Moulding shops that make large flat parts, such as lids and trays, need an injection moulding machine with a take-out robot. It has to fit an existing hall bay under a crane. The robot lifts each hot part out of the mould and lays it on a belt behind the machine, so that nobody reaches into the mould area. Moulds are changed by crane from above. Each machine is built to order and comes with the customer's first mould, for a lid of 440 x 540 x 3 mm. The customer fences the set-down area.

The maker is a heavy machine builder making 40 a year. Its lathe takes 300 mm diameter by 1,000 mm, and its largest milling table is 2,440 x 1,220 mm.

| Need | Target or limit |
|---|---|
| Clamping force | 7,000 kN |
| Mould thickness | 500 to 850 mm |
| Mould mass | up to 8 t |
| Clear mould space, width x height | at least 950 x 850 mm |
| Largest distance between mould mounting faces | at least 1,900 mm |
| Mould mounting | EUROMAP 2: M20 on multiples of 140 mm, 200 mm centring bore |
| Shot | at least 3,000 cm³ at 120 MPa |
| Ejection stroke | at least 200 mm |
| Robot payload | 25 kg |
| Set-down | at least 2,500 mm behind the machine's axis, on a belt 1,250 mm high |
| Length, depth with robot, height | at most 11.5, 6.0 and 5.7 m |
| Mass with mould | at most 35 t |
| Supply | 400 V three-phase, 170 kW; air at 6 bar; cooling water |
| Closing force of powered gates | at most 75 N (ISO 14120) |

**Design reasoning**

**1. What the lid and the moulds ask for**

- The lid's projected area is 440 x 540 mm = 2,376 cm². 7,000 kN holds it shut against 29 MPa of mean cavity pressure.
- A 500 mm mould in a 1,900 mm opening needs 1,400 mm of platen travel.
- During a mould change the whole 8 t may hang on the moving side.
- The robot must drop from above the guard to a 1,250 mm belt, under a 5.7 m ceiling.

**2. Clamping without a third platen**

A central clamp cylinder needs a third platen, about 0.7 m thick, and a body at least as long as the 1.4 m travel. That adds 2.1 m to a machine that is already 10.05 m long, and breaks the 11.5 m limit.

I separate travel from force. Two 125/90 mm cylinders on a diagonal move the platen. Four short pistons in the fixed platen then pull the tie bars.

- Each piston has a 340 mm bore round a 170 mm bar. The ring area is 68,100 mm², which at 28 MPa gives 1,907 kN, or 7,630 kN for four. After the usual 5% of friction in the seals 7,250 kN remain; 26 MPa would leave only 6,730 kN.
- The bar's grooves leave 132 mm: 1,907 kN / 13,700 mm² = 139 MPa in 42CrMo4. The three lock teeth bear on 11,700 mm² of flank, at 163 MPa, and the collar bears on its C45 piston at about 165 MPa.
- The platens' ductile iron yields at about 240 MPa. Away from ports and screw holes, the 40 mm wall round a piston sees at most 134 MPa of hoop stress, and the 60 mm bulkhead in front of it 112 MPa of bending. As the platens bend, their back walls see about 65 MPa.

**3. Locking at any mould thickness**

Toothed nut halves behind the moving platen close on three of each bar's 15 grooves, at 48 mm pitch. The pistons have 75 mm of stroke: up to 48 mm brings the grooves into step, and 27 mm remains for clamping. The range is 450 to 984 mm.

The bars end 250 mm short of the moving platen when it is fully open. They sag about 0.3 mm under their own weight, plus the play in their bushes. The holes through the platen leave 10 mm all round, and the bar ends are tapered.

**4. Carrying the mould without loading the bars**

Two ductile iron shoes carry the moving platen on four size 55 roller carriages, 1,080 mm apart along the bed. I estimate 6.5 t for platen and fittings. With an 8 t mould, weight gives 36 kN per carriage and tilt adds 28 kN in front. That makes 64 kN against a rated 165 kN.

The shoes' thin webs can twist when the platen bows, so the feet stay flat on the carriages.

**5. Injection in one line**

Two cylinders beside the screw would shorten the machine, but the screw would then need a thrust bearing for over 1,200 kN. I put one 300 mm piston in line with the screw and let it turn with it, so the oil takes the thrust. The length is available.

- Force: 70,700 mm² x 17.5 MPa = 1,237 kN. On the 108 mm screw that is 135 MPa.
- Shot: 9,160 mm² x 400 mm = 3,660 cm³.
- Speed: 400 L/min gives 94 mm/s. Two accumulators add to it.
- Barrel, 220/108 mm: 221 MPa of hoop stress at the bore, at 135 MPa and away from its screw holes.
- Screw drive: a 2,200 cm³ motor at 17.5 MPa gives 6.1 kNm before losses, through a sliding hexagon shaft.

**6. A robot that stays under the crane**

A one-piece arm that reaches the belt must be about 5.7 m tall when raised, which touches the limit. Two stages joined by belts halve the stroke of each, and the top stays at 5.15 m.

The beam stands on the fixed platen and on a floor post behind the machine, so the arm parks clear of the crane's path to the mould.

All three axes share one drive: an 11 Nm servo motor, a planetary gearbox and a 60 mm pinion on a rack.

| Axis | Needs | Has |
|---|---|---|
| Lift | about 70 kg of first stage + 2 x 85 kg of second stage, gripper and load = 2.4 kN | 11 x 10 x 0.95 / 0.03 = 3.5 kN; 2.8 m/s at the wrist |
| Traverse | about 360 kg to accelerate | 2.4 kN, so 6.8 m/s²; 2.0 m/s |
| Reach | a smaller mass | 2.4 kN; 2.0 m/s |
| Wrist | 42 kg x 9.81 x 0.32 m = 132 Nm | 200 Nm |

A spring brake of 20 Nm holds the lift through its 10:1 gearbox. Hydraulic buffers end each linear axis.

**7. One base for oil, switchgear and pumps**

The injection unit needs a long, stiff deck anyway. The room under it holds the switch cabinet in front and a tank of about 1,150 litres behind that. The pumps stand at the back, under a sheet roof. Hoses to the moving unit meet it behind the point where they leave the base, so its 866 mm of travel slackens them. Robot cables run in energy chains. The lift's chain passes over a wheel on the first stage and keeps its length.

**8. Guards and gates**

Folded 3 mm panels are screwed flange to flange on outriggers from the bed. Each gate has a 16 mm air cylinder at 3.7 bar, which pushes with 74 N.

**Making 40 a year on these machines**

- Platens, shoes and injection housing: sand-cast ductile iron, with ground faces and drilling jigs. Their cored boxes and ribs suit casting.
- Tie bars: 2,440 mm long, too long for the lathe but equal to the milling table. They are milled in V-blocks, then their grooves are ground.
- Clamp pistons: at 340 mm too wide for the lathe, so flame-cut, milled and ground.
- Screw: four flighted lengths of 594 mm, joined by spigots and studs.
- Bed and base: sawn sections and cut plate, welded. Rail and platen seats are ground afterwards.
- Guard panels and doors: laser-cut and folded sheet.
- Bought: travel, lock, ejector and carriage cylinders, valves, pumps, rails, servo drives, gearboxes, heaters, switchgear and safety devices.
- Open: the barrel, 2,600 mm long, and the platens, over 1,220 mm both ways, fit neither lathe nor milling table. Who bores them, and on what machine, must be settled first.

**Assembly and service**

1. Level the bed and fit the rails.
2. Fit bars, pistons, collars and covers to the fixed platen, then bolt it down.
3. Fit ejector, locks and shoes to the moving platen and lower it onto its carriages.
4. Fit travel cylinders and mould.
5. Join the equipped base to the bed, then set the injection unit on its rails.
6. Add guards and robot; pipe, wire and test.

The pump room's back panels unscrew from outside, and a manhole opens the tank.

**Check against the brief**

- Clamping force: not shown yet. 7,630 kN x 0.95 = 7,250 kN after the seals' friction is under 4% above the limit. As the friction is assumed, the force is to be measured at the first machine's bars; if it falls short, seals or oil pressure must change. Not yet worked out are the bars' fatigue strength at their groove roots, and the stress peaks where the oil ports enter the clamp bores, and over the two upper bores, where a screw hole for the robot's riser leaves only about 22 mm of iron; this must be done before release.
- Mould thickness: met, 450 to 984 mm. Mould mass: met at the carriages, 64 of 165 kN.
- Mould space: met, 1,100 x 960 mm between the bars. Opening: met, 2,100 mm.
- Mounting pattern: met, M20 on multiples of 140 mm round a 200 mm centring bore.
- Shot and pressure: met, 3,660 cm³ at 135 MPa.
- Ejection stroke: met, 250 mm.
- Payload: met by drives and wrist, as long as the lift accelerates the turned gripper at no more than 4 m/s². The cups' grip on the part is to be tested.
- Set-down: met, 3,200 mm behind the axis, with the cups down to about 1,100 mm. That far back the boom must run out 300 mm before the gripper turns, to clear the floor post.
- Size: met, 10.05 x 5.4 x 5.15 m.
- Mass: about 30 t by estimate, to be weighed. Even if that includes the first mould's 3 t, one of 8 t brings it to the limit of 35 t. The parts must be added up before release, and the base's plates thinned if the sum is over.
- Supply: to be tested in continuous running. The ratings add up to 170 kW (pumps 115.5, heaters 39, robot 15), which leaves nothing for losses and the 24 V supply unless the heaters cycle. At peaks the main pump could draw 35 kW more for 10 s, so the controller caps the machine's total draw at 170 kW. It adds up the booster, the robot and the heaters that are on, allows 10 kW for losses and the 24 V supply, and slows the main pump to what is left, which is at least 100 kW. Strokes and dosing at full load then take longer. The hot-runner trolley has its own mains lead, so its rating must still come off that cap. Air and water are piped in, but I haven't yet calculated their flows.
- Gate force: 74 N by calculation, so the regulator's setting decides it; to be tested on each gate. The gates' own regulator and throttles aren't in the model yet.

Trade-offs that I accept, and what they leave open:

- A gate weighs about 92 kg. At 0.3 m/s it would carry 4.1 J, just over the standard's 4 J, so its throttles are to be set to 0.25 m/s. That makes 2.9 J, but the gate takes 5.8 s for its stroke.
- The jointed screw is weaker than a solid one. At the two rearmost joints 1,237 kN bears on a ring of 84/60 mm, 2,700 mm², at about 455 MPa. This needs testing, and first a steel chosen for that thrust and the motor's torque together.
- If a clamp piston runs into its cover at full force, the 16 M20 screws see 485 MPa. This stays open until their class is fixed and the 50 mm cover's bending is checked; if it yields, it must be thicker.
- The gripper's wings pass the bars with 20 mm on each side.
- The ejector can push with 109 kN. If the pins jam, that would bend the first mould's push plate with 360 MPa. For this mould the controller therefore limits the main pump's torque during ejection, which holds the oil at 40 bar: 25 kN, and 83 MPa in the plate. The screw can't dose meanwhile.
- The moving platen's shoulders are cored thin so that they freeze before the walls that feed them. The first casting must prove this.

design.py (build123d, millimetres) builds the pieces and their assembly, and ends with product, the parts list, where each made piece names the folder of its shop programs. Its other words: bodies: what moves as one, the first standing still; joins: how the copies of a body hold; joints: a tree, each at 0 in the pose drawn; stops: copies that meet at the end of a range; couples: gears, screws, belts and cables; followers: pushed along until they touch; springs: their two ends; cables: drawn only; order: each copy with the way it comes from, and how far; show: about six seconds of the product at work; beside: lies by the product; yearly: how many are made in a year; spec: the ratings, loads, sizes and flows of such a product; drives: what moves each axis; tools: tool points with their payload; unit: two parts of one bought reducer or screw; tolerances: datums, sizes and fits that matter, by piece. Part 1 of 8:

FILE: design.py
"""Two-platen injection moulding machine, 7,000 kN, with a telescopic take-out robot on its fixed platen.

X runs along the barrel from the fixed platen's mould face, Y away from the operator, Z up from the floor."""

import math
from collections import namedtuple

from build123d import *


AXIS_Z = 1560  # height of the machine's axis
SHEET = 3  # guards, doors and covers
PANE = 5  # polycarbonate windows
TOOLING_D = 7.5  # holes by which wide steel pieces are screwed to the mill's table

# Socket cap screws to ISO 4762: pitch, clearance hole, head, counterbore, key
Metric = namedtuple("Metric", "pitch hole head sink key")
METRIC = {3: Metric(0.5, 3.4, 5.5, 6.5, 2.5), 4: Metric(0.7, 4.5, 7, 8.5, 3), 5: Metric(0.8, 5.5, 8.5, 10.5, 4), 6: Metric(1, 6.6, 10, 11, 5),
          8: Metric(1.25, 9, 13, 14.5, 6), 10: Metric(1.5, 11, 16, 17.5, 8), 12: Metric(1.75, 13.5, 18, 19.5, 10), 14: Metric(2, 15.5, 21, 23, 12),
          16: Metric(2, 17.5, 24, 26, 14), 20: Metric(2.5, 22, 30, 33, 17), 24: Metric(3, 26, 36, 40, 19)}

# Profile rails: the rail's width, height, screw and the grip under its head; the carriage's top, width, length, hole pitches and thread
Rail = namedtuple("Rail", "width height screw grip top wide long along across thread")
RAIL_25 = Rail(23, 22, 6, 13, 40, 48, 84, 35, 35, 6)
RAIL_35 = Rail(34, 29, 8, 17, 48, 100, 138, 62, 82, 10)
RAIL_35_SLIM = RAIL_35._replace(top=55, wide=70, along=72, across=50, thread=8)
RAIL_55 = Rail(53, 44, 14, 24, 70, 140, 205, 95, 116, 14)
RAIL_END = 30  # from a rail's end to its first screw
RAIL_PITCH = 420
BUFFER_L, BUFFER_H = 60, 16  # rail stop, under the rail's last screw
# Hydraulic buffers: the block, its screws' size, counterbore and places from its back, and its two plungers' diameter, length and distance from the middle
Buffer = namedtuple("Buffer", "long wide high screw sink holes plunger out side")
TRAVERSE_BUFFER = Buffer(90, 70, 26, RAIL_35.screw, 8, (RAIL_END, 70), 16, 60, 20)
REACH_BUFFER = Buffer(110, 100, 36, 12, 13, (20, 55, 90), 20, 55, 30)
LIFT_BUFFER = Buffer(75, 44, 16, RAIL_25.screw, 8, (RAIL_END, 60), 10, 45, 14)

# Ports with pipe threads to ISO 228: the thread's diameter, pitch and depth, and the way behind it
Port = namedtuple("Port", "d pitch deep way")
PORTS = G1_4, G3_8, G1_2, G3_4, G1, G1_1_4, G1_1_2, G2 = (Port(13.16, 1.337, 16, 6.5), Port(16.66, 1.337, 16, 11), Port(20.96, 1.814, 20, 15), Port(26.44, 1.814, 22, 19),
                                                          Port(33.25, 2.309, 26, 25), Port(41.91, 2.309, 28, 32), Port(47.8, 2.309, 30, 38), Port(59.61, 2.309, 34, 50))
LEAD_IN, LEAD_IN_L = 4, 7  # a 16 degree cone wherever a seal is pushed over an edge: what it adds to the diameter, and its length
CORD, CORD_W, CORD_DEEP = 4, 5, 3.2  # O-rings and their grooves: 20% of squeeze
GROMMET_D, LINING, LUG_THICK = 40, 6, 2  # cable holes, the rubber that lines them, and the earth lugs

PX, NX, PY, NY, PZ, NZ = (1, 0, 0), (-1, 0, 0), (0, 1, 0), (0, -1, 0), (0, 0, 1), (0, 0, -1)
HERE = Location()
CUT = Mode.SUBTRACT


def both(half):
    return (-half, half)


def corners(a, b):
    return [(i * a, j * b) for i in (-1, 1) for j in (-1, 1)]


def circle_of(count, diameter, start=0):
    angles = [math.radians(start + 360 * k / count) for k in range(count)]
    return [(diameter / 2 * math.cos(a), diameter / 2 * math.sin(a)) for a in angles]

# ---- Clamp bed
BED_X, BED_Y, BED_Z = (-3320, 1190), 960, (80, 460)
BED_W, BED_WALL = 300, 16
BED_INNER = BED_Y - BED_W / 2
BED_MOUNT_X = (-3000, -2000, -900, 100, 850)
CROSS_X, CROSS_W, CROSS_H, CROSS_Z = (-3050, -1500, 1030), 250, 300, 270
GIRDER_X, GIRDER_T = (45, 565), 60  # they also take the travel cylinders' thrust, across their thickness
SEAT_T, SEAT_HOLES = 59.6, corners(155, 200) + corners(155, 550)
LINK_Y, LINK_W, LINK_Z, LINK_FLANGE_T = 320, 200, 270, 20  # the two beams that tie the bed to the injection base
GUIDE_Y, GUIDE_X, GUIDE_L, GUIDE_SEAT_T = 990, -3200, 3100, 29.6  # platen rails
# The platen's seat and the rails' seats are levelled in a fixture for welding, and ground parallel afterwards
SEAT_STOCK, GUIDE_SHOULDER = 0.4, (20, 6)  # each rail lies against a ground shoulder

# ---- Platens, bars and mould
DRAFT = 1
CAST_WALL, RIB = 45, 40
PLATEN_W, PLATEN_H, PLATEN_STOCK = 1720, 1580, 9
FIXED_T, MOVING_T, FACE_T = 670, 700, 55
BAR_D, BAR_Y, BAR_Z = 170, 635, 565
BARS = corners(BAR_Y, BAR_Z)
DAYLIGHT, MOULD_H = 2100, 600
PLATEN_STROKE = DAYLIGHT - MOULD_H
CENTRING_D = 200  # EUROMAP 2 centring bore
FUNNEL_D = 600
CORE_HOLE_D, CORE_HOLES = 130, corners(260, 490) + corners(600, 185)
MOULD_GRID = 140  # EUROMAP 2 pattern of M20 holes
MOULD_HOLES = [(i * MOULD_GRID, j * MOULD_GRID) for i in range(-4, 5) for j in range(-3, 4) if (abs(i) > 1 or abs(j) > 1) and abs(i) + abs(j) < 7]
MOULD_PLATE, MOULD_BLOCK, MOULD_PLATE_T = (1000, 840), (740, 800), 100
MOULD_BLOCK_T = MOULD_H / 2 - MOULD_PLATE_T
CAVITY, CAVITY_DEEP = (440, 540), 3  # a flat lid
LEADERS, LEADER_D, LEADER_OUT = corners(300, 330), 40, 70
MOULD_TOOLING, MOULD_DOWELS_AT, MOULD_DOWEL_D, MOULD_DOWEL_L = [(y, 0) for y in both(310)], [(-300, -100), (300, 100)], 25, 180
WATER_DEEP, WATER_Z = 70, both(180)  # under the parting face
BACK_PLATE_T, SPACER_T, EJECTOR_BOX = 50, 100, (400, 360)  # the moving half holds its own ejector set
CAVITY_BLOCK_T = MOULD_H / 2 - BACK_PLATE_T - SPACER_T
PUSH_PLATE_T, PIN_PLATE_T, PUSH_STROKE, STROKE_STOPS_AT = 20, 12, 20, corners(105, 130)
PINS_AT, PIN_D, PIN_HEAD_D, PIN_HEAD, PEG = corners(150, 130), 16, 22, 7, 5  # ISO 6751 pins; pegs form in front of them and keep the lid on this half
SPRING_D, SPRING_WIRE, SPRING_L = 28, 3, SPACER_T - PUSH_PLATE_T - PIN_HEAD - PIN_PLATE_T
SPRUE_D, SPRUE_BORE, SPRUE_HEAD, SPRUE_SEAT_D = 44, 13, 20, 26  # a hot sprue bush, which the trolley heats
SPRUE_ROOM_D, SPRUE_TIP_D, SPRUE_TIP_L, GATE_D, GATE_TIP = 60, 32, 40, 3.5, (16, 14)
COIL_D, COIL_X, LEAD_WAY_D, MOULD_SOCKET = 54, (30, 270), 26, (50, 140)

# ---- Clamp cylinders in the fixed platen
CLAMP_BORE, BULKHEAD, BULKHEAD_R = 340, (255, 315), 15
CLAMP_PISTON_X, CLAMP_PISTON_T, CLAMP_TOOLING = 345, 100, circle_of(2, 230)
NOSE_D, NOSE_L = 306, 30  # the piston's nose clears the bore's corner and the port
BUSH_D, BUSH_L, BUSH_FLANGE_D, BUSH_FLANGE = 200, 55, 216, 10
COLLAR_D, CUP_D, CUP_FLANGE_D, CUP_FLANGE_T, CUP_L = 210, 250, 295, 30, 170  # the piston bears on a split collar in the bar's grooves; a cup holds both
CLAMP_BACK, CLAMP_PULL = BULKHEAD[1] + BUSH_FLANGE - CLAMP_PISTON_X, FIXED_T - CLAMP_PISTON_X - CLAMP_PISTON_T - CUP_L
CLAMP_COVER_D, CLAMP_COVER_T, COVER_TOOLING = 430, 50, circle_of(2, 404)
BAR_RING_X, COVER_RING_D, BUSH_RING_X = 20, 358, 10  # the piston's seal on the bar, the O-ring under the cover, the seal round the bush
CLAMP_PORT_X, PORT_FLAT, BREAK_PORT_Z, DRAIN_Z = 341, 0.4, -62, -155
SENSOR_ROD_D, SENSOR_ROD_L, SENSOR_HEAD_L, MAGNET_D, MAGNET_T = 10, 125, 30, 33, 8
CREST_PLAY = 0.2  # large male threads are 6g
SEAL_W, SEAL_H, SEAL_X, SQUEEZE = 12, 8, 20, 1.2  # the grooves, their place in a bush, and how far a seal's lip is pressed
HOOD_D, HOOD_L, HOOD_FLANGE_D, HOOD_T = 290, 420, 344, 2
HOOD_WAY_D, HOOD_WAY_Z = 50, 340  # for hose and cable, from the crown
BAR_X = (-1850, 590)  # one piece; split nylon rings fill the collar's grooves while it is pushed through the seals
GROOVE_D, GROOVE_W, GROOVE_R, GROOVE_PITCH, GROOVES = 132, 25, 10, 48, 15

# ---- Locks and ejector behind the moving platen
LOCK_T, LOCK_FRAME, LOCK_LID_T, LOCK_STROKE = 120, (420, 370), 20, 40
NUT_Y, NUT_H, NUT_PLAY = (12, 135), 260, 0.5
FLOAT_D, FLOAT_L = 32, 25  # a floating coupling on each lock's rod lets the half take up its play along the bar
NUT_TOOTH = GROOVE_PITCH - GROOVE_W
TOOTH_TIP_D = GROOVE_D + 2 * GROOVE_R + 1
LOCK_GROOVES_X = 4 * GROOVE_PITCH - MOULD_H - MOVING_T - NUT_PLAY - (GROOVES - 0.5) * GROOVE_PITCH  # where the first groove starts: moulds of 450 to 984
COLLAR_GROOVES_X = CLAMP_PISTON_X + CLAMP_PISTON_T + NUT_TOOTH - GROOVE_W
POCKET, MOVING_CORE_HOLES = (560, 460), corners(200, 480) + corners(560, 170)
EJECTOR_STROKE, EJECTOR_X, EJECTOR_T, YOKE_T = 250, -370, 40, 50
EJECTOR_GUIDES, EJECTOR_RAMS = corners(200, 150), [(-180, 0), (180, 0)]
EJECTOR_GUIDE_D, KNOCK_OUT_D = 40, 40
KNOCK_OUT_L = BACK_PLATE_T + PUSH_STROKE - EJECTOR_STROKE - EJECTOR_X - EJECTOR_T  # each mould has its own, screwed in through the centring bore
TRAVEL_Y, TRAVEL_Z, TRAVEL_BRACKET_T, ROD_PIPE_Y = 1000, 350, 90, 1250
LOCK_HOOD_W, LOCK_HOOD = 1750, [(-1130, 730), (-540, 865), (-250, 865), (-200, 793), (-100, 793)]

SHOE_L, SHOE_W, SHOE_FOOT, SHOE_RISE, SHOE_CARRIAGE = 1300, 260, 50, 45, 540
SHOE_WEB, SHOE_ARCH, SHOE_NECK, SOLE_STOCK = 36, 50, 24, 5
SHOE_SEATS, SHOE_SEAT_Z = [((x - 65, x + 65), y) for x in both(SHOE_CARRIAGE) for y in ((-SHOE_W / 2, -40), (40, SHOE_W / 2))], 42  # under the screws' heads
SHOE_RIB_W, SHOE_RIB_Z = 175, (150, 195)
SHOE_PAD, SHOE_PAD_Z, SHOE_PAD_T = 240, (225, 530), 56
SHOE_DOWELS_AT = [(x, z) for x in both(90) for z in (345, 425)]  # between the pad's screws; they take the mould's tilting moment
SHOE_Z = BED_Z[1] + GUIDE_SEAT_T + RAIL_55.top
SKIRT_Y = GUIDE_Y - SHOE_PAD_T / 2  # the moving platen's sides where the shoes bear

# Hydraulic cylinders: bore, rod, outside, stroke, length of the body, the rod's length beyond it when drawn in
Ram = namedtuple("Ram", "bore rod outside stroke body out")
TRAVEL_RAM = Ram(125, 90, 150, 1650, 1850, 300)
LOCK_RAM = Ram(32, 20, 70, LOCK_STROKE, 95, LOCK_FRAME[0] / 2 - NUT_Y[1] - LOCK_STROKE)
EJECTOR_RAM = Ram(63, 40, 100, EJECTOR_STROKE, 320, MOVING_T + EJECTOR_X - 320)
TRAVEL_TAIL = MOULD_H + MOVING_T - (TRAVEL_RAM.stroke - PLATEN_STROKE)  # the rod's tip when drawn right in, from the fixed mould face

# ---- Guard
GUARD_X, GUARD_Y, GUARD_Z = (-3370, 1240), 1550, (80, 2100)
GUARD_H, PANEL_DEEP, FLANGE_HOLE = GUARD_Z[1] - GUARD_Z[0], 40, 25
SEAMS = (GUARD_X[0], -2950, -1340, 360, GUARD_X[1])
PANEL_W = [b - a for a, b in zip(SEAMS, SEAMS[1:])]
SEAM_Z = (120, 300, 1100, 1850)  # screws from flange to flange
SILL_H, KICK_H = 530, 455
NEAR_END_W, FAR_END_W = 480, 810
WINDOW = [(95, 1075), (395, 790), (655, 790), (655, 1845), (95, 1845)]
OUTRIGGER_X, OUTRIGGER_Y, OUTRIGGER_W, OUTRIGGER_T = (-3310, -1340, -440, 470, 1180), (900, 1545), 120, 20
TRACK_Y, TRACK_X, TRACK_Z, TRACK_W = 1468, (-3320, 520), (440, 540), 60  # the gates' beams
GUARD_POST_X, GUARD_POST_T = (-1420, 410), 20  # they hold the panels on both sides of each gate
STILE, STILE_X, STILE_H = (15, 50), 760, 1480  # flat bars that keep a gate upright on its carriages
GATE_X, GATE_Y, GATE_W, GATE_H, GATE_DEEP = -500, 1500, 1800, 1535, 60
GATE_SPAN, GATE_STROKE = 1400, 1450
GATE_WINDOWS = [[(-340, 520), (-30, 310), (145, 310), (145, 1350), (-340, 1350)], [(330, 310), (705, 310), (705, 1350), (330, 1350)]]
GATE_PANE, WINDOW_PANE = ((-380, 745), (270, 1390)), ((55, 695), (750, 1885))
EDGE_X, EDGE_W, EDGE_T, CROWN_L = -785, 80, 8, 1400
GATE_RAM_L, GATE_RAM_W, GATE_RAM_Z, SLIDER_L, DRIVER_T = 1710, 40, 510, 120, 6  # a rodless air cylinder inside each track
FORK_X, FORK_T, FORK_PLAY, FORK_FOOT, FORK_SCREW_Y = (-1367, 385), 30, 1.5, 12, 32  # the gates' top guides
PARTITION_FLANGE, PARTITION_GAP, PARTITION_TAB = 40, 5, (805, 85)  # a sheet from each side of the fixed platen to the guard
TROLLEY_LEAD_WAY, GATE_WAY, SCREEN_WAY = (880, 560), (1380, 590), (1330, 1410)  # cables through the partitions: from the middle, and high
GUARD_HINGE, SEAM_HINGE_Z, END_HINGE_Z = (50, 60, 5), (320, 1885), (1405, 1765)
END_SLOT = ((100, 210), (1525, 1545))
GUARD_SWITCH = (100, 25, 25)
FENCE_W, FENCE_H = 1450, 1785  # the first panel of the robot's cell; the rest, which holds its free edge, is left off
HATCH = ((-290, 290), (900, 1855))
SCREEN, SCREEN_AT_XZ = (420, 570, 50), (640, 1410)
MONITOR, MONITOR_AT_XZ = (250, 210, 45), (1085, 1475)
SCREEN_BUTTON, STOP_BUTTON, SHUT_OFF_KNOB, STEM = (42, 135, -SCREEN[2], -240), (90, 0, -60, 0), (70, -20, -55, 90), 16  # diameter and place on its case; their thread

# ---- Injection base: switch cabinet in front, oil tank in the middle, pump room behind
BASE_X, BASE_Y, DECK_Z, DECK_T = (1990, 6160), (-575, 1545), 1200, 30
BASE_L = BASE_X[1] - BASE_X[0]
SILL_W, SILL_Z, SILL_WALL, FLOOR_T = 100, (45, 165), 8, 20
CROSS_SILL_X, MOUNT_IN = (BASE_X[0] + 70, 3200, 4400, BASE_X[1] - 70), 200
FLOOR_Z = SILL_Z[1] + FLOOR_T
ROOM_H = DECK_Z - DECK_T - FLOOR_Z
TANK_Y, TANK_WALL, END_WALL, BULKHEAD_X = (-190, 520), 12, 25, 4400  # 1,150 litres
TANK_WAYS, ROOF_WAY = (300, 1350, 1945), ((2500, 2950), (750, 950))  # for hoses and cables
TANK_WAY_W, TANK_WAY_Z, ENTRY_RIM, ENTRY_T = 360, (60, 360), 25, 12  # the cabinet has only the first way, shut by an entry plate
LANES = [(2270 + 35 * (k // 4), 440 + 22 * (k % 4)) for k in range(24)]  # where the cables pass that plate
LANE_D, PUMP_LANE, HEATER_LANE = 15, (42, 2440, 290), (24, 2385, 385)
LINK_WAY, WATER_WAY, MAINS_D = (both(140), (230, 520)), (2550, 1040), 63  # to the clamp, and up through the floor
SUCTION, RETURN = (90, 250, 291), (60, -50, 115)  # the tank's two lines: diameter, y, and height over the floor
DOOR_X, DOOR_PITCH, DOOR_GAP, DOOR_Z, DOOR_H, DOOR_DEEP = 2560, 595, 8, 188, 1000, 22
DOOR_W, FRONT_Y = DOOR_PITCH - DOOR_GAP, BASE_Y[0] + DOOR_DEEP
POST_W, POST_DEEP = 60, 40
HINGE_Z, HINGE_WING, LATCH_Z, LATCH_IN = (90, 490, 895), 20, 490, 45
CATCH_Z = (250, 750)  # a door without a latch has two catches inside, which are reached through its neighbour
FAN, FAN_HOLE, FAN_DEEP, FAN_LOW, FAN_HIGH = 280, 236, 85, 232, 747
# For each door: the side of its hinges, its filter fans, and whether it has the latch
DOORS = [(1, [FAN_LOW], True), (1, [FAN_LOW, FAN_HIGH], True), (-1, [FAN_LOW], False), (1, [], True), (-1, [FAN_HIGH], False), (1, [], True)]
ROOF_DROP, PUMP_DOOR_Y, PUMP_HINGE_Z = 143, (550, 1510), (95, 435, 805)
PUMP_WALL_H, BACK_PITCH, BACK_GAP, BACK_POST_T = DECK_Z + SHEET - ROOF_DROP - FLOOR_Z, 1010, 4, 25
MANHOLE_Y, MANHOLE_Z, MANHOLE_D, MANHOLE_COVER_D, GAUGE_Z = 165, 500, 410, 520, 945
GASKET_T, MANHOLE_COVER_X = 3, (2.5, 17.5)  # the cover squeezes its gasket by a sixth
RACK_W, RACK_Y, RACK_SLOTS, SLOT_PITCH, MODULE_HOLES = 500, -212, (250, 720), 160, 170  # mounting plates
BOARD, BOARD_T, BOARD_HOLES, STANDOFF = (140, 90), 1.6, corners(64, 39), 12
BOARD_INPUT = (22.5, 37)  # the terminal for the controller's lead
SWITCH_W, SWITCH_DEEP, MAINS_X, MAINS_CABLE_D = 260, 160, (-85, 5), 42  # the main switch and its two cables

# Valve faces to ISO 4401, sizes 05, 07 and 08, from their first bolt: the corner bolts' pitches, ports P, T, A and B and their diameter, the middle bolts, the pins' holes and
# their diameter, and the valve's body. The pilot oil is taken inside the valves
ValveFace = namedtuple("ValveFace", "pitches ports d middle pins pin_d body")
NG10 = ValveFace((54, 46), [(27, 6.3), (3.2, 32.5), (16.7, 21.4), (37.3, 21.4)], 11, [], [], 0, (70, 100, 90))
NG16 = ValveFace((101.6, 69.9), [(50, 14.3), (18.3, 14.3), (34.1, 55.6), (65.9, 55.6)], 17.5, [(34.1, -1.6), (50, 71.5)], [(76.6, 0), (18.3, 69.9)], 4.2, (92, 220, 95))
NG25 = ValveFace((130.2, 92.1), [(77, 17.5), (29.4, 17.5), (53.2, 74.6), (100.8, 74.6)], 32, [(53.2, 0), (77, 92.1)], [(94.5, -4.8), (29.4, 92.1)], 7.5, (120, 280, 130))
# Manifolds: size, valve face and the valves' places; the pressure and tank galleries as thread and y, and their height; the service ports' thread, height and offset; the bolts
Manifold = namedtuple("Manifold", "size face stations galleries gallery_z service service_z offset bolts")
TWIN_MANIFOLD = Manifold((360, 200, 120), NG16, both(75), [(G1_1_4, 11), (G1_1_4, -45)], 34, G1, 82, 0, corners(162, 86))
TRAVEL_MANIFOLD = Manifold((220, 240, 200), NG25, [0], [(G1_1_2, 26), (G2, -52)], 48, G1_1_2, 135, 0, corners(90, 94))
BAR_MANIFOLD = Manifold((340, 150, 90), NG10, [75 * (k - 1.5) for k in range(4)], [(G3_4, 7), (G1, -34)], 26, G1_2, 60, -5, corners(155, 63))
SOLENOID_Y, CHECK_L, SHUT_OFF_L, SHUT_OFF_H, PLUG_L = 135, 70, 90, 130, 14  # solenoids, line valves and plugs

# ---- Injection unit, from the front face of its housing
HOUSING_X, HOUSING_L, HOUSING_W, HOUSING_H, HOUSING_END = 3780, 1460, 560, 510, 68
FLANGE_X, FLANGE_W, FLANGE_H = 1275, 574, 580
FRONT_WALL, HUB_D, HUB_L, HUB_RIB, HUB_RIB_L = 60, 230, 150, 36, 260  # a hub on four ribs backs the front wall, which bears the injection force
BARREL_SEAT, SHANK_WAY = 20, 114  # the recess that centres the barrel, and the way for the screw
OPENING_X, OPENING_H = (560, 1265), 295
HOUSING_PANE, PANE_KNOB = (both(375), both(185)), (36, -305, SHEET, 70)
HOUSING_TOP, CEILING = HOUSING_H / 2 + 5, HOUSING_H / 2 - CAST_WALL + 3
CABLE_TRAY_X, CABLE_TRAY_W, CABLE_TRAY_H = (620, 1260), 400, 70
STROKE_MAGNET_D, STROKE_MAGNET_L, STROKE_POSTS_X, SENSOR_WAY = 214, 30, (660, 1200), (1240, 0)  # the screw's stroke is read from a ring on the piston rod
SLIDE_Y, SLIDE_X, SLIDE_L, SLIDE_FEET = 345, 2980, 3100, (165, 1365, 2205)
FOOT_Z, FOOT_Y, FOOT_T = DECK_Z + RAIL_35.top - AXIS_Z, 410, 40
FOOT_SEATS = [((x - 46, x + 46), y) for x in SLIDE_FEET[:2] for y in ((-FOOT_Y, -292), (292, FOOT_Y))]  # under the screws' heads
SCREW_D, BARREL_D, BARREL_L, CAP_L = 108, 220, 2580, 130
BARREL_BOLTS, BARREL_FIT, LAND_D, LAND_RELIEF, SKIRT_D, SKIRT_X = 176, 0.1, 140, 0.4, 244, (105, 145)  # the cap seals on the barrel's narrow land, and its skirt centres it
NOZZLE_FLATS, NOZZLE_HEX_L, CAP_HEATER_L = 60, 30, 90
NOZZLE_D, NOZZLE_L, NOZZLE_R, ORIFICE, MELT_WAY = 70, 190, 15, 4.5, 19
Stud = namedtuple("Stud", "d pitch length")
TIP_STUD, SCREW_STUD = Stud(48, 3, 55), Stud(56, 4, 66)  # the threads of nozzle and tip, and between the screw's lengths
KNOCK_OUT_STUD = Stud(24, 3, 38)
FEED_X, FEED_D, FEED_L, PORT_BORE, THROAT_D, THROAT_TOP = -200, 400, 350, 90, 120, 260
FEED_WATER, FEED_WATER_X = (135, 0), 240  # in at the front and out at the far side
HEATER_X, HEATER_L, HEATER_D = (-2540, -2200, -1760, -1420, -1000), 300, 250
NOZZLE_HEATER_L, NOZZLE_HEATER_D, LUG_T, SLIT = 70, 84, 10, 4
COVER_X, COVER_HALF, COVER_BEVEL, COLLAR_X, COLLAR_T = (-2280, -415), 150, 70, (-1815, -1070, -530), 20
FRONT_COVER_X, FRONT_COVER_DROP = (-2560, -1830), 100
LEAD, FLIGHT_W, FLIGHTS_X, SECTION_L = SCREW_D, 11, -2485, 594  # L/D 22
ROOTS = (97, 93, 88, 84)  # from metering to feed; the lathe cuts no tapered channel, so the taper goes in steps
SPIGOT_D, SPIGOT_L = 60, 16  # centres each length in the next; its shoulder is lapped until the flights meet when it is tight
TIP_X, NECK_X, NECK_D, CHECK_RING_L, CHECK_RING_D = -2640, -2578, 60, 80, 76
CHECK_STROKE = FLIGHTS_X - NECK_X - CHECK_RING_L
COUPLING_X, COUPLING_D, SHANK_END_D, CROSS_PIN_D = (550, 700), 200, 90, 30
PISTON_ROD_D, INJECTION_BORE, PISTON_HEAD_L, INJECTION_STROKE = 180, 300, 140, 400
SHAFT_ROOM_D, SHAFT_ROOM_L = 86, 340  # in the piston, for the drive shaft
PISTON_TOOLING = circle_of(2, 120)
DOWEL_D, DOWEL_L = 20, 50  # two in each flange of the screw's drive take its torque
COUPLING_DOWELS, PISTON_DOWELS, HEX_BUSH_DOWELS = circle_of(2, 140), circle_of(2, 130, 90), circle_of(2, 180, 90)
ROD_RING_D, HEAD_RINGS_D = 172, (332, 172)  # O-rings: round the piston's screws, and in both faces of the cylinder head
HEAD_TOOLING = circle_of(2, 524)
GLAND_D, GLAND_FLANGE = 220, 30
CENTRING_RING_D, CENTRING_RING_L, MOTOR_PILOT_D, HEAD_SEATS = 280, 26, 140, 10  # what centres the head on the cylinder and the motor on the head, and how deep both sit in it
CENTRING_SEAT_D = INJECTION_BORE - 0.18  # the ring is 0.08 tight in the head
CYLINDER_D, CYLINDER_L, HEAD_D, HEAD_T, HEAD_BORE = 400, 785, 560, 165, 90
CYLINDER_PORTS = ((G3_4, GLAND_FLANGE + 10), (G1_1_4, CYLINDER_L - 35), (G1_4, CYLINDER_L - 100))  # oil to draw the screw back and to inject, and the pressure sensor
CYLINDER_FLAT = CYLINDER_D / 2 - 2  # the fittings seal on it
TIE_ROD_D, TIE_RODS_AT, TIE_ROD_IN, TIE_ROD_OUT = 30, circle_of(12, 480, 15), 38, 32
HEX_AF, HEX_SHAFT_X, HEX_SOCKET, OIL_SLOT = 70, 1700, 100, (14, 84)
MOTOR_L, TAIL_L, PIPE_D, PIPE_Z, PIPE_X, PIPE_R = 260, 70, 36, (-20, 230), 2880, 72
ACCUMULATOR_X, ACCUMULATOR_Y, ACCUMULATOR_D, ACCUMULATOR_TOP, SHELF_T = (2005, 2260), 505, 240, 610, 90
SHELF_X, SHELF_Y, SHELF_GALLERY_Z, SUPPLY_GALLERY_Y, SAFETY_BLOCK_X = (1900, 2570), 610, 32, 570, 2475
CARRIAGE_RAM, CARRIAGE_RAM_Y, CARRIAGE_RAM_Z = Ram(80, 45, 92, 900, 1280, 930), 215, -195
ROD_FOOT_TURN, ROD_FOOT_SCREW, ROD_FOOT_HEEL = 45, 45, 118  # each rod's foot points away from the funnel, with its screws close to the rod and a long heel
SECOND_LOADER, LOADER_TOPS = (130, 250), (710, 660)
PURGE_L, PURGE_Y, PURGE_Z = 890, 390, (-410, 340)
NOZZLE_TIP_X = HOUSING_X - BARREL_L - CAP_L - NOZZLE_L
CARRIAGE_STROKE = NOZZLE_TIP_X - SPRUE_HEAD + SPRUE_SEAT_D / 2 - 1 - NOZZLE_R * (math.sqrt(2) - 1)  # until the nozzle seats

# ---- Robot
RISER_POST, RISER_POST_X, RISER_POST_Y, RISER_FOOT, RISER_FOOT_T = (220, 180), 260, 480, (340, 300), 30
RISER_X, RISER_Y, RISER_Z, RISER_W, RISER_WALL = 310, (-790, 930), (2575, 2875), 400, 16
PAD, PAD_T, PAD_Y = (360, 260), 25, (-250, 700, 3330)  # the last stands on the post
BEAM_Y, BEAM_W, BEAM_H, BEAM_PLATE_T, END_CAP_T = (-440, 3700), 220, 340, 20, 6
BEAM_Z = RISER_Z[1] + PAD_T
BEAM_TOP = BEAM_Z + BEAM_H + BEAM_PLATE_T
LEG_W, LEG_PLATE_T = 120, 20
TRAY_Y, TRAY_Z, TRAY_W, TRAY_BRACKET_Y = (-200, 1400), (3130, 3190), 170, (-160, 620)
AIR_DUCT_Y, AIR_DUCT_Z, AIR_DUCT_W = (1400, 3150), (2960, 3020), 70
RISER_GUSSET, BEACON_H = (55, 130, 12), 460
ARM_Y, TRAVERSE, TRAVERSE_GAUGE = 2300, (-2350, 900), 93  # each axis can run on past its working points
GAUGE, PLATE_T = 85, 30  # half the distance between the two rails of an axis; the plates that carry the drives
SADDLE_X, SADDLE_HALF, SADDLE_SPAN = (130, 720), 360, 330
BOOM_X, BOOM_W, BOOM_H, REACH, REACH_CARRIAGE_X, REACH_PINION_X = (60, 2110), 200, 240, (-15, 1500), (180, 505), 430
BOOM_Z = BEAM_TOP + RAIL_35_SLIM.top + PLATE_T + RAIL_25.top
PROFILE_WALL, PROFILE_CORNER = 8, 28
BOOM_CAP_T, BOOM_CAP_LIP = 12, 30  # the cap reaches under the boom as far as the head plate does, and both run against the saddle's buffers
HEAD_Z, HEAD_HALF, LIFT_CARRIAGE_Z, LIFT_PINION_Z = (3355, 3935), 130, (3505, 3855), 3735
MAST_X = BOOM_X[0] - PLATE_T - RAIL_25.top  # the first stage's railed face
MAST_DEEP, MAST_Z, LIFT = 120, (3165, 5115), (-25, 900)
STAGE_PLATE_T, STAGE_CARRIAGE_Z = 15, (3305, 3605)
ARM_W, ARM_GAUGE, ARM_Z = 100, 28, (3070, 5020)
ARM_X = MAST_X - MAST_DEEP - STAGE_PLATE_T - RAIL_25.top - ARM_W / 2
PULLEY_WALL, TENSIONER_T, TENSIONER_L = 18, 12, 200  # the first stage's sides, which bear the pulleys; the belts' end clamps
PULLEY_D, PULLEY_W, PULLEY_Z, BELT_T, BELT_W, BELT_Y = 100, 36, (3235, 5045), 4, 32, 24  # BELT_Y: from the stage's side
MODULE, PINION_TEETH, PINION_Z, RACK_BACK, RACK_H, RACK_PITCH = 3, 20, (6, 34), 26, 29, 250
PINION_R, TOOTH_PITCH = MODULE * PINION_TEETH / 2, math.pi * MODULE
RACK_TEETH, RACK_LEAD = (358, 173, 108), 6.5  # traverse, reach, lift; teeth before the pinion at the start of travel
RACK_RISE = (RAIL_35_SLIM.top - RAIL_25.top, 0, 0)  # the traverse's rack is taller, as its carriages are
CHAIN_WHEEL_D, CHAIN_WHEEL_Y, CHAIN_WHEEL_Z, LIFT_CHAIN_T = 220, (135, 260), 4990, 25  # the lift's energy chain runs over a wheel on the first stage
ANCHOR_T, ANCHOR_Y, ANCHOR_H, ARM_ANCHOR_Z, ARM_WAY_Z = 10, (15, 240), 50, 4750, 4600  # its two ends, and where its line enters the second stage
SERVO_W, GEARBOX_L, SERVO_L, BRAKE_L, DRIVE_SHAFT_D, PILOT_D = 104, 120, 230, 50, 25, 80
WRIST_PLATE_T, WRIST_DROP, WRIST_HALF, CHEEK_Y, CHEEK_T = 15, 85, 75, 74, 15
GRIPPER_X, GRIPPER_Z, GRIPPER_W, GRIPPER_T, WING_Y, WING_W, BAR = 100, (-575, -65), 450, 10, 470, 120, 20  # from the wrist's axis
Cup = namedtuple("Cup", "d stem spots")
LID_CUP, WING_CUP = (Cup(d, stem, [(y, z) for y in both(half) for z in (-470, -170)]) for d, stem, half in ((110, 16, 150), (54, 10, WING_Y)))  # two circuits; the wings' is for wider mouldings
CUP_REACH, GRIPPER_BARS_Z = 190, (-525, -245)
VENTURI, VENTURI_Z = (45, 90, 100), -350  # one for each circuit

# ---- Hot-runner controller on its trolley, from the middle of its cabinet on the floor
TROLLEY_XY, CASTOR_H, TROLLEY_PLATE_T = (1880, -1095), 125, 12
CASTORS_AT = [(-280, -130), (155, -135), (150, 205), (-280, 205)]
CABINET, CABINET_Z = (315, 270), (225, 800)
TROLLEY_WAYS = [(-35, 600), (35, 600), (0, 300)]  # in its back, for two heater leads and the mains
TROLLEY_SCREEN, SCREEN_TILT, SCREEN_RISE = (330, 265, 40), 22, 225


# ==== Features

def frame(origin, x=PX, z=PZ):
    return Location(Plane(origin=origin, x_dir=x, z_dir=z))


def point(axis, along, spot):
    """A point from its place along an axis and its two other coordinates, in the order x, y, z."""
    xyz = list(spot)
    xyz.insert("XYZ".index(axis), along)
    return tuple(xyz)


def across(axis, along):
    return {"X": Plane.YZ.offset(along), "Y": Plane.XZ.offset(-along), "Z": Plane.XY.offset(along)}[axis]


def block(x, y, z, mode=Mode.ADD):
    """A box between two values on each axis."""
    with Locations(tuple(sum(span) / 2 for span in (x, y, z))):
        Box(*(abs(b - a) for a, b in (x, y, z)), mode=mode)


def rod(axis, d, span, spots=((0, 0),), mode=Mode.ADD):
    """Cylinders along an axis, one at each spot."""
    with Locations(*(point(axis, sum(span) / 2, spot) for spot in spots)):
        Cylinder(d / 2, abs(span[1] - span[0]), rotation={"X": (0, 90, 0), "Y": (90, 0, 0), "Z": (0, 0, 0)}[axis], mode=mode)


def bore(axis, d, span, spots=((0, 0),)):
    rod(axis, d, span, spots, CUT)


def drilled(axis, d, span, spots=((0, 0),)):
    """Blind holes from the first value of the span to the second, with the drill's point beyond."""
    way = point(axis, math.copysign(1, span[1] - span[0]), (0, 0))
    bore(axis, d, span, spots)
    with Locations(*(Plane(point(axis, span[1], spot), z_dir=way) for spot in spots)):
        Cone(d / 2, 0, 0.3 * d, align=(Align.CENTER, Align.CENTER, Align.MIN), mode=CUT)


def port(axis, size, span, spots=((0, 0),), through=False):
    """A pipe thread at the first value of the span, and its way on to the second."""
    bore(axis, size.d, (span[0], span[0] + math.copysign(size.deep, span[1] - span[0])), spots)
    (bore if through else drilled)(axis, size.way, span, spots)


def outline(points):
    """A polygon; a third number rounds that corner."""
    with BuildSketch() as shape:
        with BuildLine():
            Polyline(*(p[:2] for p in points), close=True)
        make_face()
        for u, v, radius in (p for p in points if len(p) > 2 and p[2]):
            fillet(shape.vertices().sort_by_distance((u, v, 0))[0], radius)
    face = shape.face()
    return face if face.normal_at().Z > 0 else -face


def oblong(u, v, radius=0):
    return [(u[0], v[0], radius), (u[1], v[0], radius), (u[1], v[1], radius), (u[0], v[1], radius)]


def prism(axis, points, span, mode=Mode.ADD):
    """An outline drawn across an axis and extruded along it."""
    extrude(across(axis, span[0]) * outline(points), span[1] - span[0], dir=point(axis, 1, (0, 0)), mode=mode)


def drafted(axis, points, parting, span, mode=Mode.ADD):
    """An outline on a casting's parting, drawn both ways with the pattern's draft."""
    face = across(axis, parting) * outline(points)
    for end in span:
        way = Vector(point(axis, math.copysign(1, end - parting), (0, 0)))
        extrude(face if face.normal_at().dot(way) > 0 else -face, abs(end - parting), taper=DRAFT, mode=mode)


def turned(profile, mode=Mode.ADD):
    """A body of revolution about X, from its half section as (x, diameter) or (x, diameter, corner radius)."""
    revolve(outline([(p[0], p[1] / 2, *p[2:]) for p in profile]), Axis.X, mode=mode)


def tube(axis, u, v, wall, span):
    """A hollow section to EN 10219, u by v about the axis."""
    prism(axis, oblong(both(u / 2), both(v / 2), 2 * wall), span)
    prism(axis, oblong(both(u / 2 - wall), both(v / 2 - wall), wall), span, CUT)


def folded(axis, points, span, t=SHEET, inside=1.5):
    """Sheet bent to a section. It lies left of the line through the points; `inside` is the bend radius in thicknesses."""
    line = [Vector(*p) for p in points]
    ways = [(b - a).normalized() for a, b in zip(line, line[1:])]
    near, far = [], []
    for p, before, after in zip(line, [ways[0], *ways], [*ways, ways[-1]]):
        turn = before.cross(after).Z
        q = p + Vector(0, 0, 1).cross(before + after) * (t / (1 + before.dot(after)))
        radii = (0, 0) if abs(turn) < 1e-6 else (inside * t + t, inside * t) if turn > 0 else (inside * t, inside * t + t)
        near.append((p.X, p.Y, radii[0]))
        far.append((q.X, q.Y, radii[1]))
    prism(axis, near + far[::-1], span)


def tray(width, height, depth, t=SHEET):
    """A panel with its face on y = 0, centred on x = 0 and standing on z = 0, and four flanges toward +y."""
    half, bend = width / 2, 2.5 * t
    folded("Z", [(-half, depth), (-half, 0), (half, 0), (half, depth)], (bend, height - bend), t)
    folded("X", [(depth, height), (0, height), (0, 0), (depth, 0)], both(half - bend), t)


class Screws:
    """Socket cap screws of one size. Their heads bear at `along` on the axis of `head`, at each spot of each frame; `grip` is what they clamp."""

    groups = []

    def __init__(self, d, length, grip, head, along, spots, frames=(HERE,)):
        axis = "XYZ"[[abs(c) for c in head].index(1)]
        self.d, self.length, self.grip, self.each, self.frames = d, length, grip, len(spots), frames
        self.places = [f * Location(Plane(origin=point(axis, along, s), z_dir=head)) for f in frames for s in spots]
        self.first = sum(len(g.places) for g in Screws.groups if (g.d, g.length) == (d, length))
        Screws.groups.append(self)

    def names(self, k=None):
        """The copies' names: all, or those of frame k."""
        names = [f"Screw M{self.d}x{self.length}-{self.first + i + 1}" for i in range(len(self.places))]
        return names if k is None else names[k * self.each:(k + 1) * self.each]

    def cut(self, at, d, top, bottom):
        with Locations(*(at.inverse() * place * Pos(0, 0, (top + bottom) / 2) for place in self.places)):
            Cylinder(d / 2, top - bottom, mode=CUT)


def drill(at, *groups, sink=0):
    """Clearance holes, and counterbores `sink` deep, in the piece that is placed by `at`."""
    for screws in groups:
        if sink:
            screws.cut(at, METRIC[screws.d].sink, sink, 0)
        screws.cut(at, METRIC[screws.d].hole, sink / 2, -screws.grip)


def tap(at, *groups):
    """Tapped holes in the piece that is placed by `at`, four pitches deeper than the screws reach."""
    for screws in groups:
        screws.cut(at, screws.d, -screws.grip, -screws.length - 4 * METRIC[screws.d].pitch)


def tap_through(at, thickness, *groups):
    for screws in groups:
        screws.cut(at, screws.d, -screws.grip, -screws.grip - thickness)


def ring_groove(inside, start):
    """A static seal's groove round a shaft along X, whose diameter is `inside` at the floor."""
    turned(oblong((start, start + CORD_W), (inside, inside + 3 * CORD)), CUT)


def face_groove(outside, face, way=1):
    """An O-ring's groove in a face across X; `way` leads into the piece."""
    turned(oblong((face, face + way * CORD_DEEP), (outside - 2 * CORD_W, outside)), CUT)


def rail_holes(length, pitch=RAIL_PITCH):
    count = max(round((length - 2 * RAIL_END) / pitch), 1)
    return [RAIL_END + (length - 2 * RAIL_END) * k / count for k in range(count + 1)]


def rail_screws(rail, length, screw, frames, stops=False):
    """With stops, the end holes are left to the longer screws of the rail stops."""
    holes = rail_holes(length)
    return Screws(rail.screw, screw, rail.grip, PZ, rail.grip, [(x, 0) for x in (holes[1:-1] if stops else holes)], frames)


def stop_places(length, rails):
    return [rail * Pos(x, 0, RAIL_25.height) for rail in rails for x in (RAIL_END, length - RAIL_END)]


def stop_screws(stops):
    return Screws(RAIL_25.screw, 40, RAIL_25.height + BUFFER_H / 2, PZ, BUFFER_H / 2, [(0, 0)], stops)


def buffer_places(rail, length, rails):
    return [at * frame((x, 0, rail.height), way) for at in rails for x, way in ((0, PX), (length, NX))]


def buffer_screws(buffer, length, frames, rail_height=0):
    seat = buffer.high - buffer.sink
    return Screws(buffer.screw, length, rail_height + seat, PZ, seat, [(x, 0) for x in buffer.holes], frames)


def carriage_screws(rail, screw, grip, frames):
    return Screws(rail.thread, screw, grip, PZ, rail.top + grip, corners(rail.along / 2, rail.across / 2), frames)


def thread(d, start, end, male=False, pitch=None):
    return {"male": male, "d": d, "pitch": pitch or METRIC[d].pitch, "from": list(start), "to": list(end)}


def on_face(face, spots):
    """Places on a valve face, about the middle of its bolts, with the spool along Y."""
    return [(v - face.pitches[1] / 2, u - face.pitches[0] / 2) for u, v in spots]


def corner_bolts(face):
    return corners(face.pitches[1] / 2, face.pitches[0] / 2)


def threads_for(at, *groups, k=0):
    """The tapped holes that a bought unit, placed by `at`, has for frame k of these screws."""
    span = lambda s, place: [[round(c, 3) for c in (at.inverse() * place * Pos(0, 0, z)).position] for z in (-s.grip, -s.length - 4 * METRIC[s.d].pitch)]
    return [thread(s.d, *span(s, place)) for s in groups for place in s.places[k * s.each:(k + 1) * s.each]]


def spread(piece, places):
    return [place * piece for place in places]


def screws(d, length):
    return spread(make_screw(d, length), [place for g in Screws.groups if (g.d, g.length) == (d, length) for place in g.places])


def copies(name, count, first=1):
    return [f"{name}-{k}" for k in range(first, first + count)]


def put(names, way=None, travel=0, **more):
    return {"put": list(names), **({"from": list(way), "travel": travel} if way else {}), **more}


def pairs(kind, firsts, seconds):
    """Joins each of the firsts to one of the seconds, which are taken in turn."""
    return [[first, seconds[k % len(seconds)], kind] for k, first in enumerate(firsts)]


def all_pairs(kind, firsts, seconds):
    return [[first, second, kind] for first in firsts for second in seconds]


def heads(*groups, k=None):
    return [name for batch in groups for name in batch.names(k)]


def group(name, steps, way=None, travel=0, **more):
    """Steps that are taken aside, and the step that brings their result."""
    return [{"group": name, "steps": steps}, put([f"@{name}"], way, travel, **more)]


def joint(name, kind, on, moves, at, axis, span=None, **more):
    at = at.position if isinstance(at, Location) else at
    return {"name": name, "type": kind, "on": on, "moves": moves, "at": list(at), "axis": list(axis), **({"range": list(span)} if span else {}), **more}


def ends(name, span, first, second=None):
    return [{"joint": name, "at": at, "between": list(pair)} for at, pair in zip(span, (first, second or first))]


def cable(d, finish, route, bend=0):
    """A cable along straight runs with round corners. A name in the route says which body carries the points after it."""
    body, corners_of_route = "frame", []
    for entry in route:
        if isinstance(entry, str):
            body = entry
        else:
            corners_of_route.append((body, Vector(entry)))
    through = []
    for k, (body, p) in enumerate(corners_of_route):
        runs = [b[1] - a[1] for a, b in zip(corners_of_route, corners_of_route[1:])][max(k - 1, 0):k + 1]
        ways = [run.normalized() for run in runs]
        room = [run.length * (0.9 if n in (0, len(corners_of_route) - 1) else 0.48) for run, n in zip(runs, (k - 1, k + 1))]
        back = min((bend or 4 * d) * math.tan(math.radians(ways[0].get_angle(ways[-1])) / 2), *room)
        for way, side in zip(ways, (-1, 1)) if back > 1 else [(ways[0], 0)]:
            through.append([body, [round(c, 1) for c in p + way * (side * back)], [round(c, 3) for c in way]])
    return {"d": d, "finish": finish, "through": through}


def driven(*groups, k=None, aside=()):
    """Steps that drive these screws, one step for each way in. `aside`: the further moves, in the screws' frame, that lead out of a recess."""
    steps = []
    for batch in groups:
        paths = {}
        for n in range(len(batch.frames)) if k is None else [k]:
            moves = [(batch.places[n * batch.each], (0, 0, batch.length + 5)), *((batch.frames[n], move) for move in aside)]
            path = tuple(tuple(round(c, 2) + 0 for c in (at * Pos(move)).position - at.position) for at, move in moves)
            paths.setdefault(path, []).extend(batch.names(n))
        steps += [put(names, path=[list(move) for move in path]) for path, names in paths.items()]
    return steps


# ==== Where the pieces and their screws stand

# ---- Clamp
SIDES = [HERE, Rot(0, 0, 180)]
BED_BEAMS = [Pos(BED_X[0], y, sum(BED_Z) / 2) for y in both(BED_Y)]
CROSS_BEAMS = [frame((x, -BED_INNER, CROSS_Z), PY) for x in CROSS_X]
GIRDERS = [Pos(x, 0, 0) for x in GIRDER_X]
SEAT_Z = AXIS_Z - PLATEN_H / 2 - SEAT_T
SEAT_AT = Pos(FIXED_T / 2, 0, SEAT_Z)
LINK_X = CROSS_X[-1] + CROSS_W / 2
LINKS = [Pos(LINK_X, y, LINK_Z) for y in both(LINK_Y)]
LINK_FLANGES = [Pos(BASE_X[0] - LINK_FLANGE_T, y, LINK_Z) for y in both(LINK_Y)]
LINK_SCREWS = Screws(16, 45, LINK_FLANGE_T, NX, 0, corners(150, 60), LINK_FLANGES)
BED_MOUNTS = [frame((x, y, 0), inward) for x in BED_MOUNT_X for y, inward in zip(both(BED_Y), (PY, NY))]
GUIDE_SEATS = [Pos(GUIDE_X, y, BED_Z[1]) for y in both(GUIDE_Y)]
GUIDE_RAILS = [seat * Pos(0, 0, GUIDE_SEAT_T) for seat in GUIDE_SEATS]
GUIDE_SCREWS = rail_screws(RAIL_55, GUIDE_L, 45, GUIDE_RAILS)

FIXED_AT = Pos(0, 0, AXIS_Z)
SEAT_SCREWS = Screws(24, 100, SEAT_T, NZ, 0, SEAT_HOLES, [SEAT_AT])
BAR_AXES = [FIXED_AT * Pos(0, y, z) for y, z in BARS]
BAR_BUSHES = [bar * place for place in (HERE, Pos(BULKHEAD[1], 0, 0) * Rot(0, 0, 180)) for bar in BAR_AXES]
BAR_SEALS = [bar * Pos(x, 0, 0) for x in (SEAL_X, BULKHEAD[1] - SEAL_X - SEAL_W) for bar in BAR_AXES]  # all open toward the oil
BUSH_RINGS = [bush * Pos(BUSH_RING_X + CORD_W / 2, 0, 0) for bush in BAR_BUSHES[4:]]
CLAMP_PISTONS = [bar * Pos(CLAMP_PISTON_X, 0, 0) for bar in BAR_AXES]
CLAMP_SEAL_X = (NOSE_L + CLAMP_PISTON_T - SEAL_W) / 2
CLAMP_SEALS = [piston * Pos(CLAMP_SEAL_X, 0, 0) for piston in CLAMP_PISTONS]
BAR_RINGS = [piston * Pos(BAR_RING_X + CORD_W / 2, 0, 0) for piston in CLAMP_PISTONS]
COLLAR_CUPS = [piston * Pos(CLAMP_PISTON_T, 0, 0) for piston in CLAMP_PISTONS]
COLLAR_HALVES = [cup * Rot(turn, 0, 0) for cup in COLLAR_CUPS for turn in (0, 180)]
CUP_SCREWS = Screws(12, 50, CUP_FLANGE_T, PX, CUP_FLANGE_T, circle_of(8, 274, 22.5), COLLAR_CUPS)  # they carry only the force that breaks the mould open
BAR_MAGNETS = [bar * Pos(BAR_X[1], 0, 0) for bar in BAR_AXES]
MAGNET_SCREWS = Screws(4, 16, MAGNET_T, PX, MAGNET_T, circle_of(2, 24), BAR_MAGNETS)
CLAMP_COVERS = [bar * Pos(FIXED_T, 0, 0) for bar in BAR_AXES]
COVER_RINGS = [cover * Pos(CORD_DEEP - CORD / 2, 0, 0) for cover in CLAMP_COVERS]
COVER_SCREWS = Screws(20, 90, CLAMP_COVER_T, PX, CLAMP_COVER_T, circle_of(16, 390, 11.25), CLAMP_COVERS)  # 485 MPa if the piston stops here with its full force

HOOD_AT = CLAMP_COVERS[3] * frame((CLAMP_COVER_T + HOOD_L - HOOD_T, 0, 0), PY, NX)
HOOD_SCREWS = Screws(6, 12, HOOD_T, PX, CLAMP_COVER_T + HOOD_T, circle_of(4, 326), CLAMP_COVERS[3:])
BAR_SENSORS = [cover * Pos(CLAMP_COVER_T, 0, 0) for cover in CLAMP_COVERS]

MOVING_AT = Pos(-DAYLIGHT, 0, AXIS_Z)
SHOES = [Pos(-DAYLIGHT - MOVING_T / 2, y, SHOE_Z) * turn for y, turn in zip(both(GUIDE_Y), SIDES)]
SHOE_SCREWS = Screws(24, 100, SHOE_PAD_T, NY, -SHOE_PAD_T / 2, [(x, z) for x in both(65) for z in (300, 385, 470)], SHOES)
SHOE_DOWELS = [shoe * frame((x, (SHOE_PAD_T - DOWEL_L) / 2, z), PX, PY) for shoe in SHOES for x, z in SHOE_DOWELS_AT]
SHOE_CARRIAGES = [shoe * Pos(x, 0, -RAIL_55.top) for shoe in SHOES for x in both(SHOE_CARRIAGE)]
SHOE_FOOT_SCREWS = carriage_screws(RAIL_55, 60, SHOE_SEAT_Z, SHOE_CARRIAGES)
LOCK_FRAMES = [MOVING_AT * Pos(-MOVING_T - LOCK_T, y, z) for y, z in BARS]
LOCK_LIDS = [lock * Pos(-LOCK_LID_T, 0, 0) for lock in LOCK_FRAMES]
LOCK_SCREWS = Screws(20, 170, LOCK_T + LOCK_LID_T, NX, 0, corners(140, 158), LOCK_LIDS)
LOCK_SIDES = [lock * Rot(turn, 0, 0) for lock in LOCK_FRAMES for turn in (0, 180)]
LOCK_HALVES = [side * Pos(NUT_PLAY, LOCK_STROKE, 0) for side in LOCK_SIDES]
LOCK_RAMS = [side * frame((LOCK_T / 2, LOCK_FRAME[0] / 2 + LOCK_RAM.body, 0), NY) for side in LOCK_SIDES]
LOCK_RAM_SCREWS = Screws(8, 110, LOCK_RAM.body, NX, 0, [(-25, -25), (25, 25)], LOCK_RAMS)
YOKE_AT = MOVING_AT * Pos(-MOVING_T - YOKE_T, 0, 0)
YOKE_SCREWS = Screws(20, 80, YOKE_T, NX, 0, corners(360, 200), [YOKE_AT])
EJECTOR_AT = MOVING_AT * Pos(EJECTOR_X, 0, 0)
GUIDE_RODS = [MOVING_AT * Pos(-MOVING_T, y, z) for y, z in EJECTOR_GUIDES]
GUIDE_ROD_SCREWS = Screws(16, 75, YOKE_T, NX, -YOKE_T, [(0, 0)], GUIDE_RODS)
EJECTOR_BUSHES = [EJECTOR_AT * Pos(0, y, z) for y, z in EJECTOR_GUIDES]
KNOCK_OUT_AT = EJECTOR_AT * Pos(EJECTOR_T + KNOCK_OUT_L, 0, 0) * Rot(0, 0, 180)
EJECTOR_CYLINDERS = [MOVING_AT * Pos(-MOVING_T, y, z) for y, z in EJECTOR_RAMS]
EJECTOR_RAM_SCREWS = Screws(12, 70, YOKE_T, NX, -YOKE_T, corners(36, 36), EJECTOR_CYLINDERS)
EJECTOR_TIP_SCREWS = Screws(20, 70, EJECTOR_T, PX, MOVING_T + EJECTOR_X + EJECTOR_T, [(0, 0)], EJECTOR_CYLINDERS)
LOCK_CHEEKS = [MOVING_AT * Pos(0, y, 0) for y in (-LOCK_HOOD_W / 2, LOCK_HOOD_W / 2 - SHEET)]
LOCK_HOOD_SCREWS = Screws(8, 16, SHEET, PZ, PLATEN_H / 2 + SHEET, [(-135, y) for y in (-450, -150, 150, 450)], [MOVING_AT])

DIAGONAL = [HERE, Rot(180, 0, 0)]  # far and high, near and low
BODY_BRACKETS = [FIXED_AT * turn * Pos(FIXED_T, 0, 0) for turn in DIAGONAL]
ROD_BRACKETS = [MOVING_AT * turn * Pos(-MOVING_T - TRAVEL_BRACKET_T, 0, 0) for turn in DIAGONAL]
BRACKET_SPOTS = [(715, 170), (715, 325), (815, 170), (815, 250), (815, 335)]
BODY_BRACKET_SCREWS = Screws(24, 120, TRAVEL_BRACKET_T, PX, TRAVEL_BRACKET_T, BRACKET_SPOTS, BODY_BRACKETS)
ROD_BRACKET_SCREWS = Screws(24, 120, TRAVEL_BRACKET_T, NX, 0, BRACKET_SPOTS, ROD_BRACKETS)
TRAVEL_BACK = TRAVEL_RAM.body + TRAVEL_RAM.out - TRAVEL_TAIL  # the cylinder's closed end
TRAVEL_FLANGE = TRAVEL_BACK - FIXED_T - TRAVEL_BRACKET_T
TRAVEL_CYLINDERS = [FIXED_AT * turn * frame((TRAVEL_BACK, TRAVEL_Y, TRAVEL_Z), NX) for turn in DIAGONAL]
TRAVEL_SCREWS = Screws(20, 70, 40, NX, TRAVEL_FLANGE - 40, corners(75, 75), TRAVEL_CYLINDERS)
TRAVEL_TIP_SCREWS = Screws(16, 120, TRAVEL_BRACKET_T, PX, TRAVEL_BACK + DAYLIGHT + MOVING_T + TRAVEL_BRACKET_T, circle_of(4, 54), TRAVEL_CYLINDERS)

MOULD_HALVES = [FIXED_AT * Rot(0, 0, 180), MOVING_AT]
MOULD_BLOCKS = [half * Pos(x, 0, 0) for half, x in zip(MOULD_HALVES, (MOULD_PLATE_T, BACK_PLATE_T + SPACER_T))]
MOULD_SCREWS = [Screws(20, t + 30, t, PX, t, [(i * 3 * MOULD_GRID, j * 2 * MOULD_GRID) for i in (-1, 1) for j in (-1, 0, 1)], [half]) for half, t in zip(MOULD_HALVES, (MOULD_PLATE_T, BACK_PLATE_T))]
MOULD_BLOCK_SCREWS = [Screws(20, length, t - 22, NX, 22, corners(300, 210), [half]) for half, t, length in zip(MOULD_HALVES, (MOULD_PLATE_T, BACK_PLATE_T + SPACER_T), (130, 170))]
SPACER_AT, LOCATING_RING_AT = MOVING_AT * Pos(BACK_PLATE_T, 0, 0), MOVING_AT * Pos(-SPRUE_HEAD, 0, 0)
LOCATING_RING_SCREWS = Screws(8, 35, SPRUE_HEAD, NX, 0, circle_of(4, 150, 45), [LOCATING_RING_AT])
MOULD_DOWELS = [MOVING_AT * frame((2, y, z), PY, PX) for y, z in MOULD_DOWELS_AT]
EJECTOR_PINS = [SPACER_AT * Pos(PUSH_PLATE_T, y, z) for y, z in PINS_AT]
PIN_PLATE_AT = SPACER_AT * Pos(PUSH_PLATE_T + PIN_HEAD, 0, 0)
RETURN_SPRINGS, STROKE_STOPS = ([PIN_PLATE_AT * frame((PIN_PLATE_T, y, z), PY, PX) for y, z in spots] for spots in (PINS_AT, STROKE_STOPS_AT))
MOULD_SOCKET_AT = FIXED_AT * Pos(-MOULD_PLATE_T - MOULD_SOCKET[0], -MOULD_BLOCK[0] / 2, MOULD_SOCKET[1])
MOULD_SOCKET_SCREWS = Screws(5, 20, 6, NY, -6, [(0, z) for z in both(50)], [MOULD_SOCKET_AT])
SPRUE_AT = FIXED_AT * Pos(SPRUE_HEAD, 0, 0) * Rot(0, 0, 180)
SPRUE_SCREWS = Screws(8, 35, SPRUE_HEAD, PX, SPRUE_HEAD, circle_of(4, 150, 45), [FIXED_AT])
LEADER_PINS = [MOULD_BLOCKS[0] * Pos(0, y, z) for y, z in LEADERS]

# ---- Guard
def wall(x, z=GUARD_Z[0], y=GUARD_Y):
    """The same piece on the operator's side and on the far side."""
    return [Pos(x, side * y, z) * turn for side, turn in zip((-1, 1), SIDES)]


def pane_spots(pane):
    (x0, x1), (z0, z1) = pane
    return [(x, z) for x in (x0 + 20, x1 - 20) for z in (z0 + 20, (z0 + z1) / 2, z1 - 20)]


def seam_screws(width, panels, count):
    return Screws(6, 12, SHEET, NX, width / 2 - SHEET, [(FLANGE_HOLE, z) for z in SEAM_Z[:count]], panels)


CORNER_PANELS, WINDOW_PANELS, SILL_PANELS, CONTROL_PANELS = (wall((a + b) / 2) for a, b in zip(SEAMS, SEAMS[1:]))
END_W = GUARD_Y - PANEL_DEEP
END_PANELS = [frame((GUARD_X[0], y, GUARD_Z[0]), NY) for y in both(END_W / 2)]
KICK_AT = frame((GUARD_X[1], NEAR_END_W / 2 - END_W, GUARD_Z[0]), PY)
NEAR_END_AT = KICK_AT * Pos(0, 0, KICK_H)
FAR_END_AT = frame((GUARD_X[1], END_W - FAR_END_W / 2, GUARD_Z[0]), PY)
FENCE_AT = frame((GUARD_X[1], GUARD_Y + FENCE_W / 2, GUARD_Z[0]), PY)
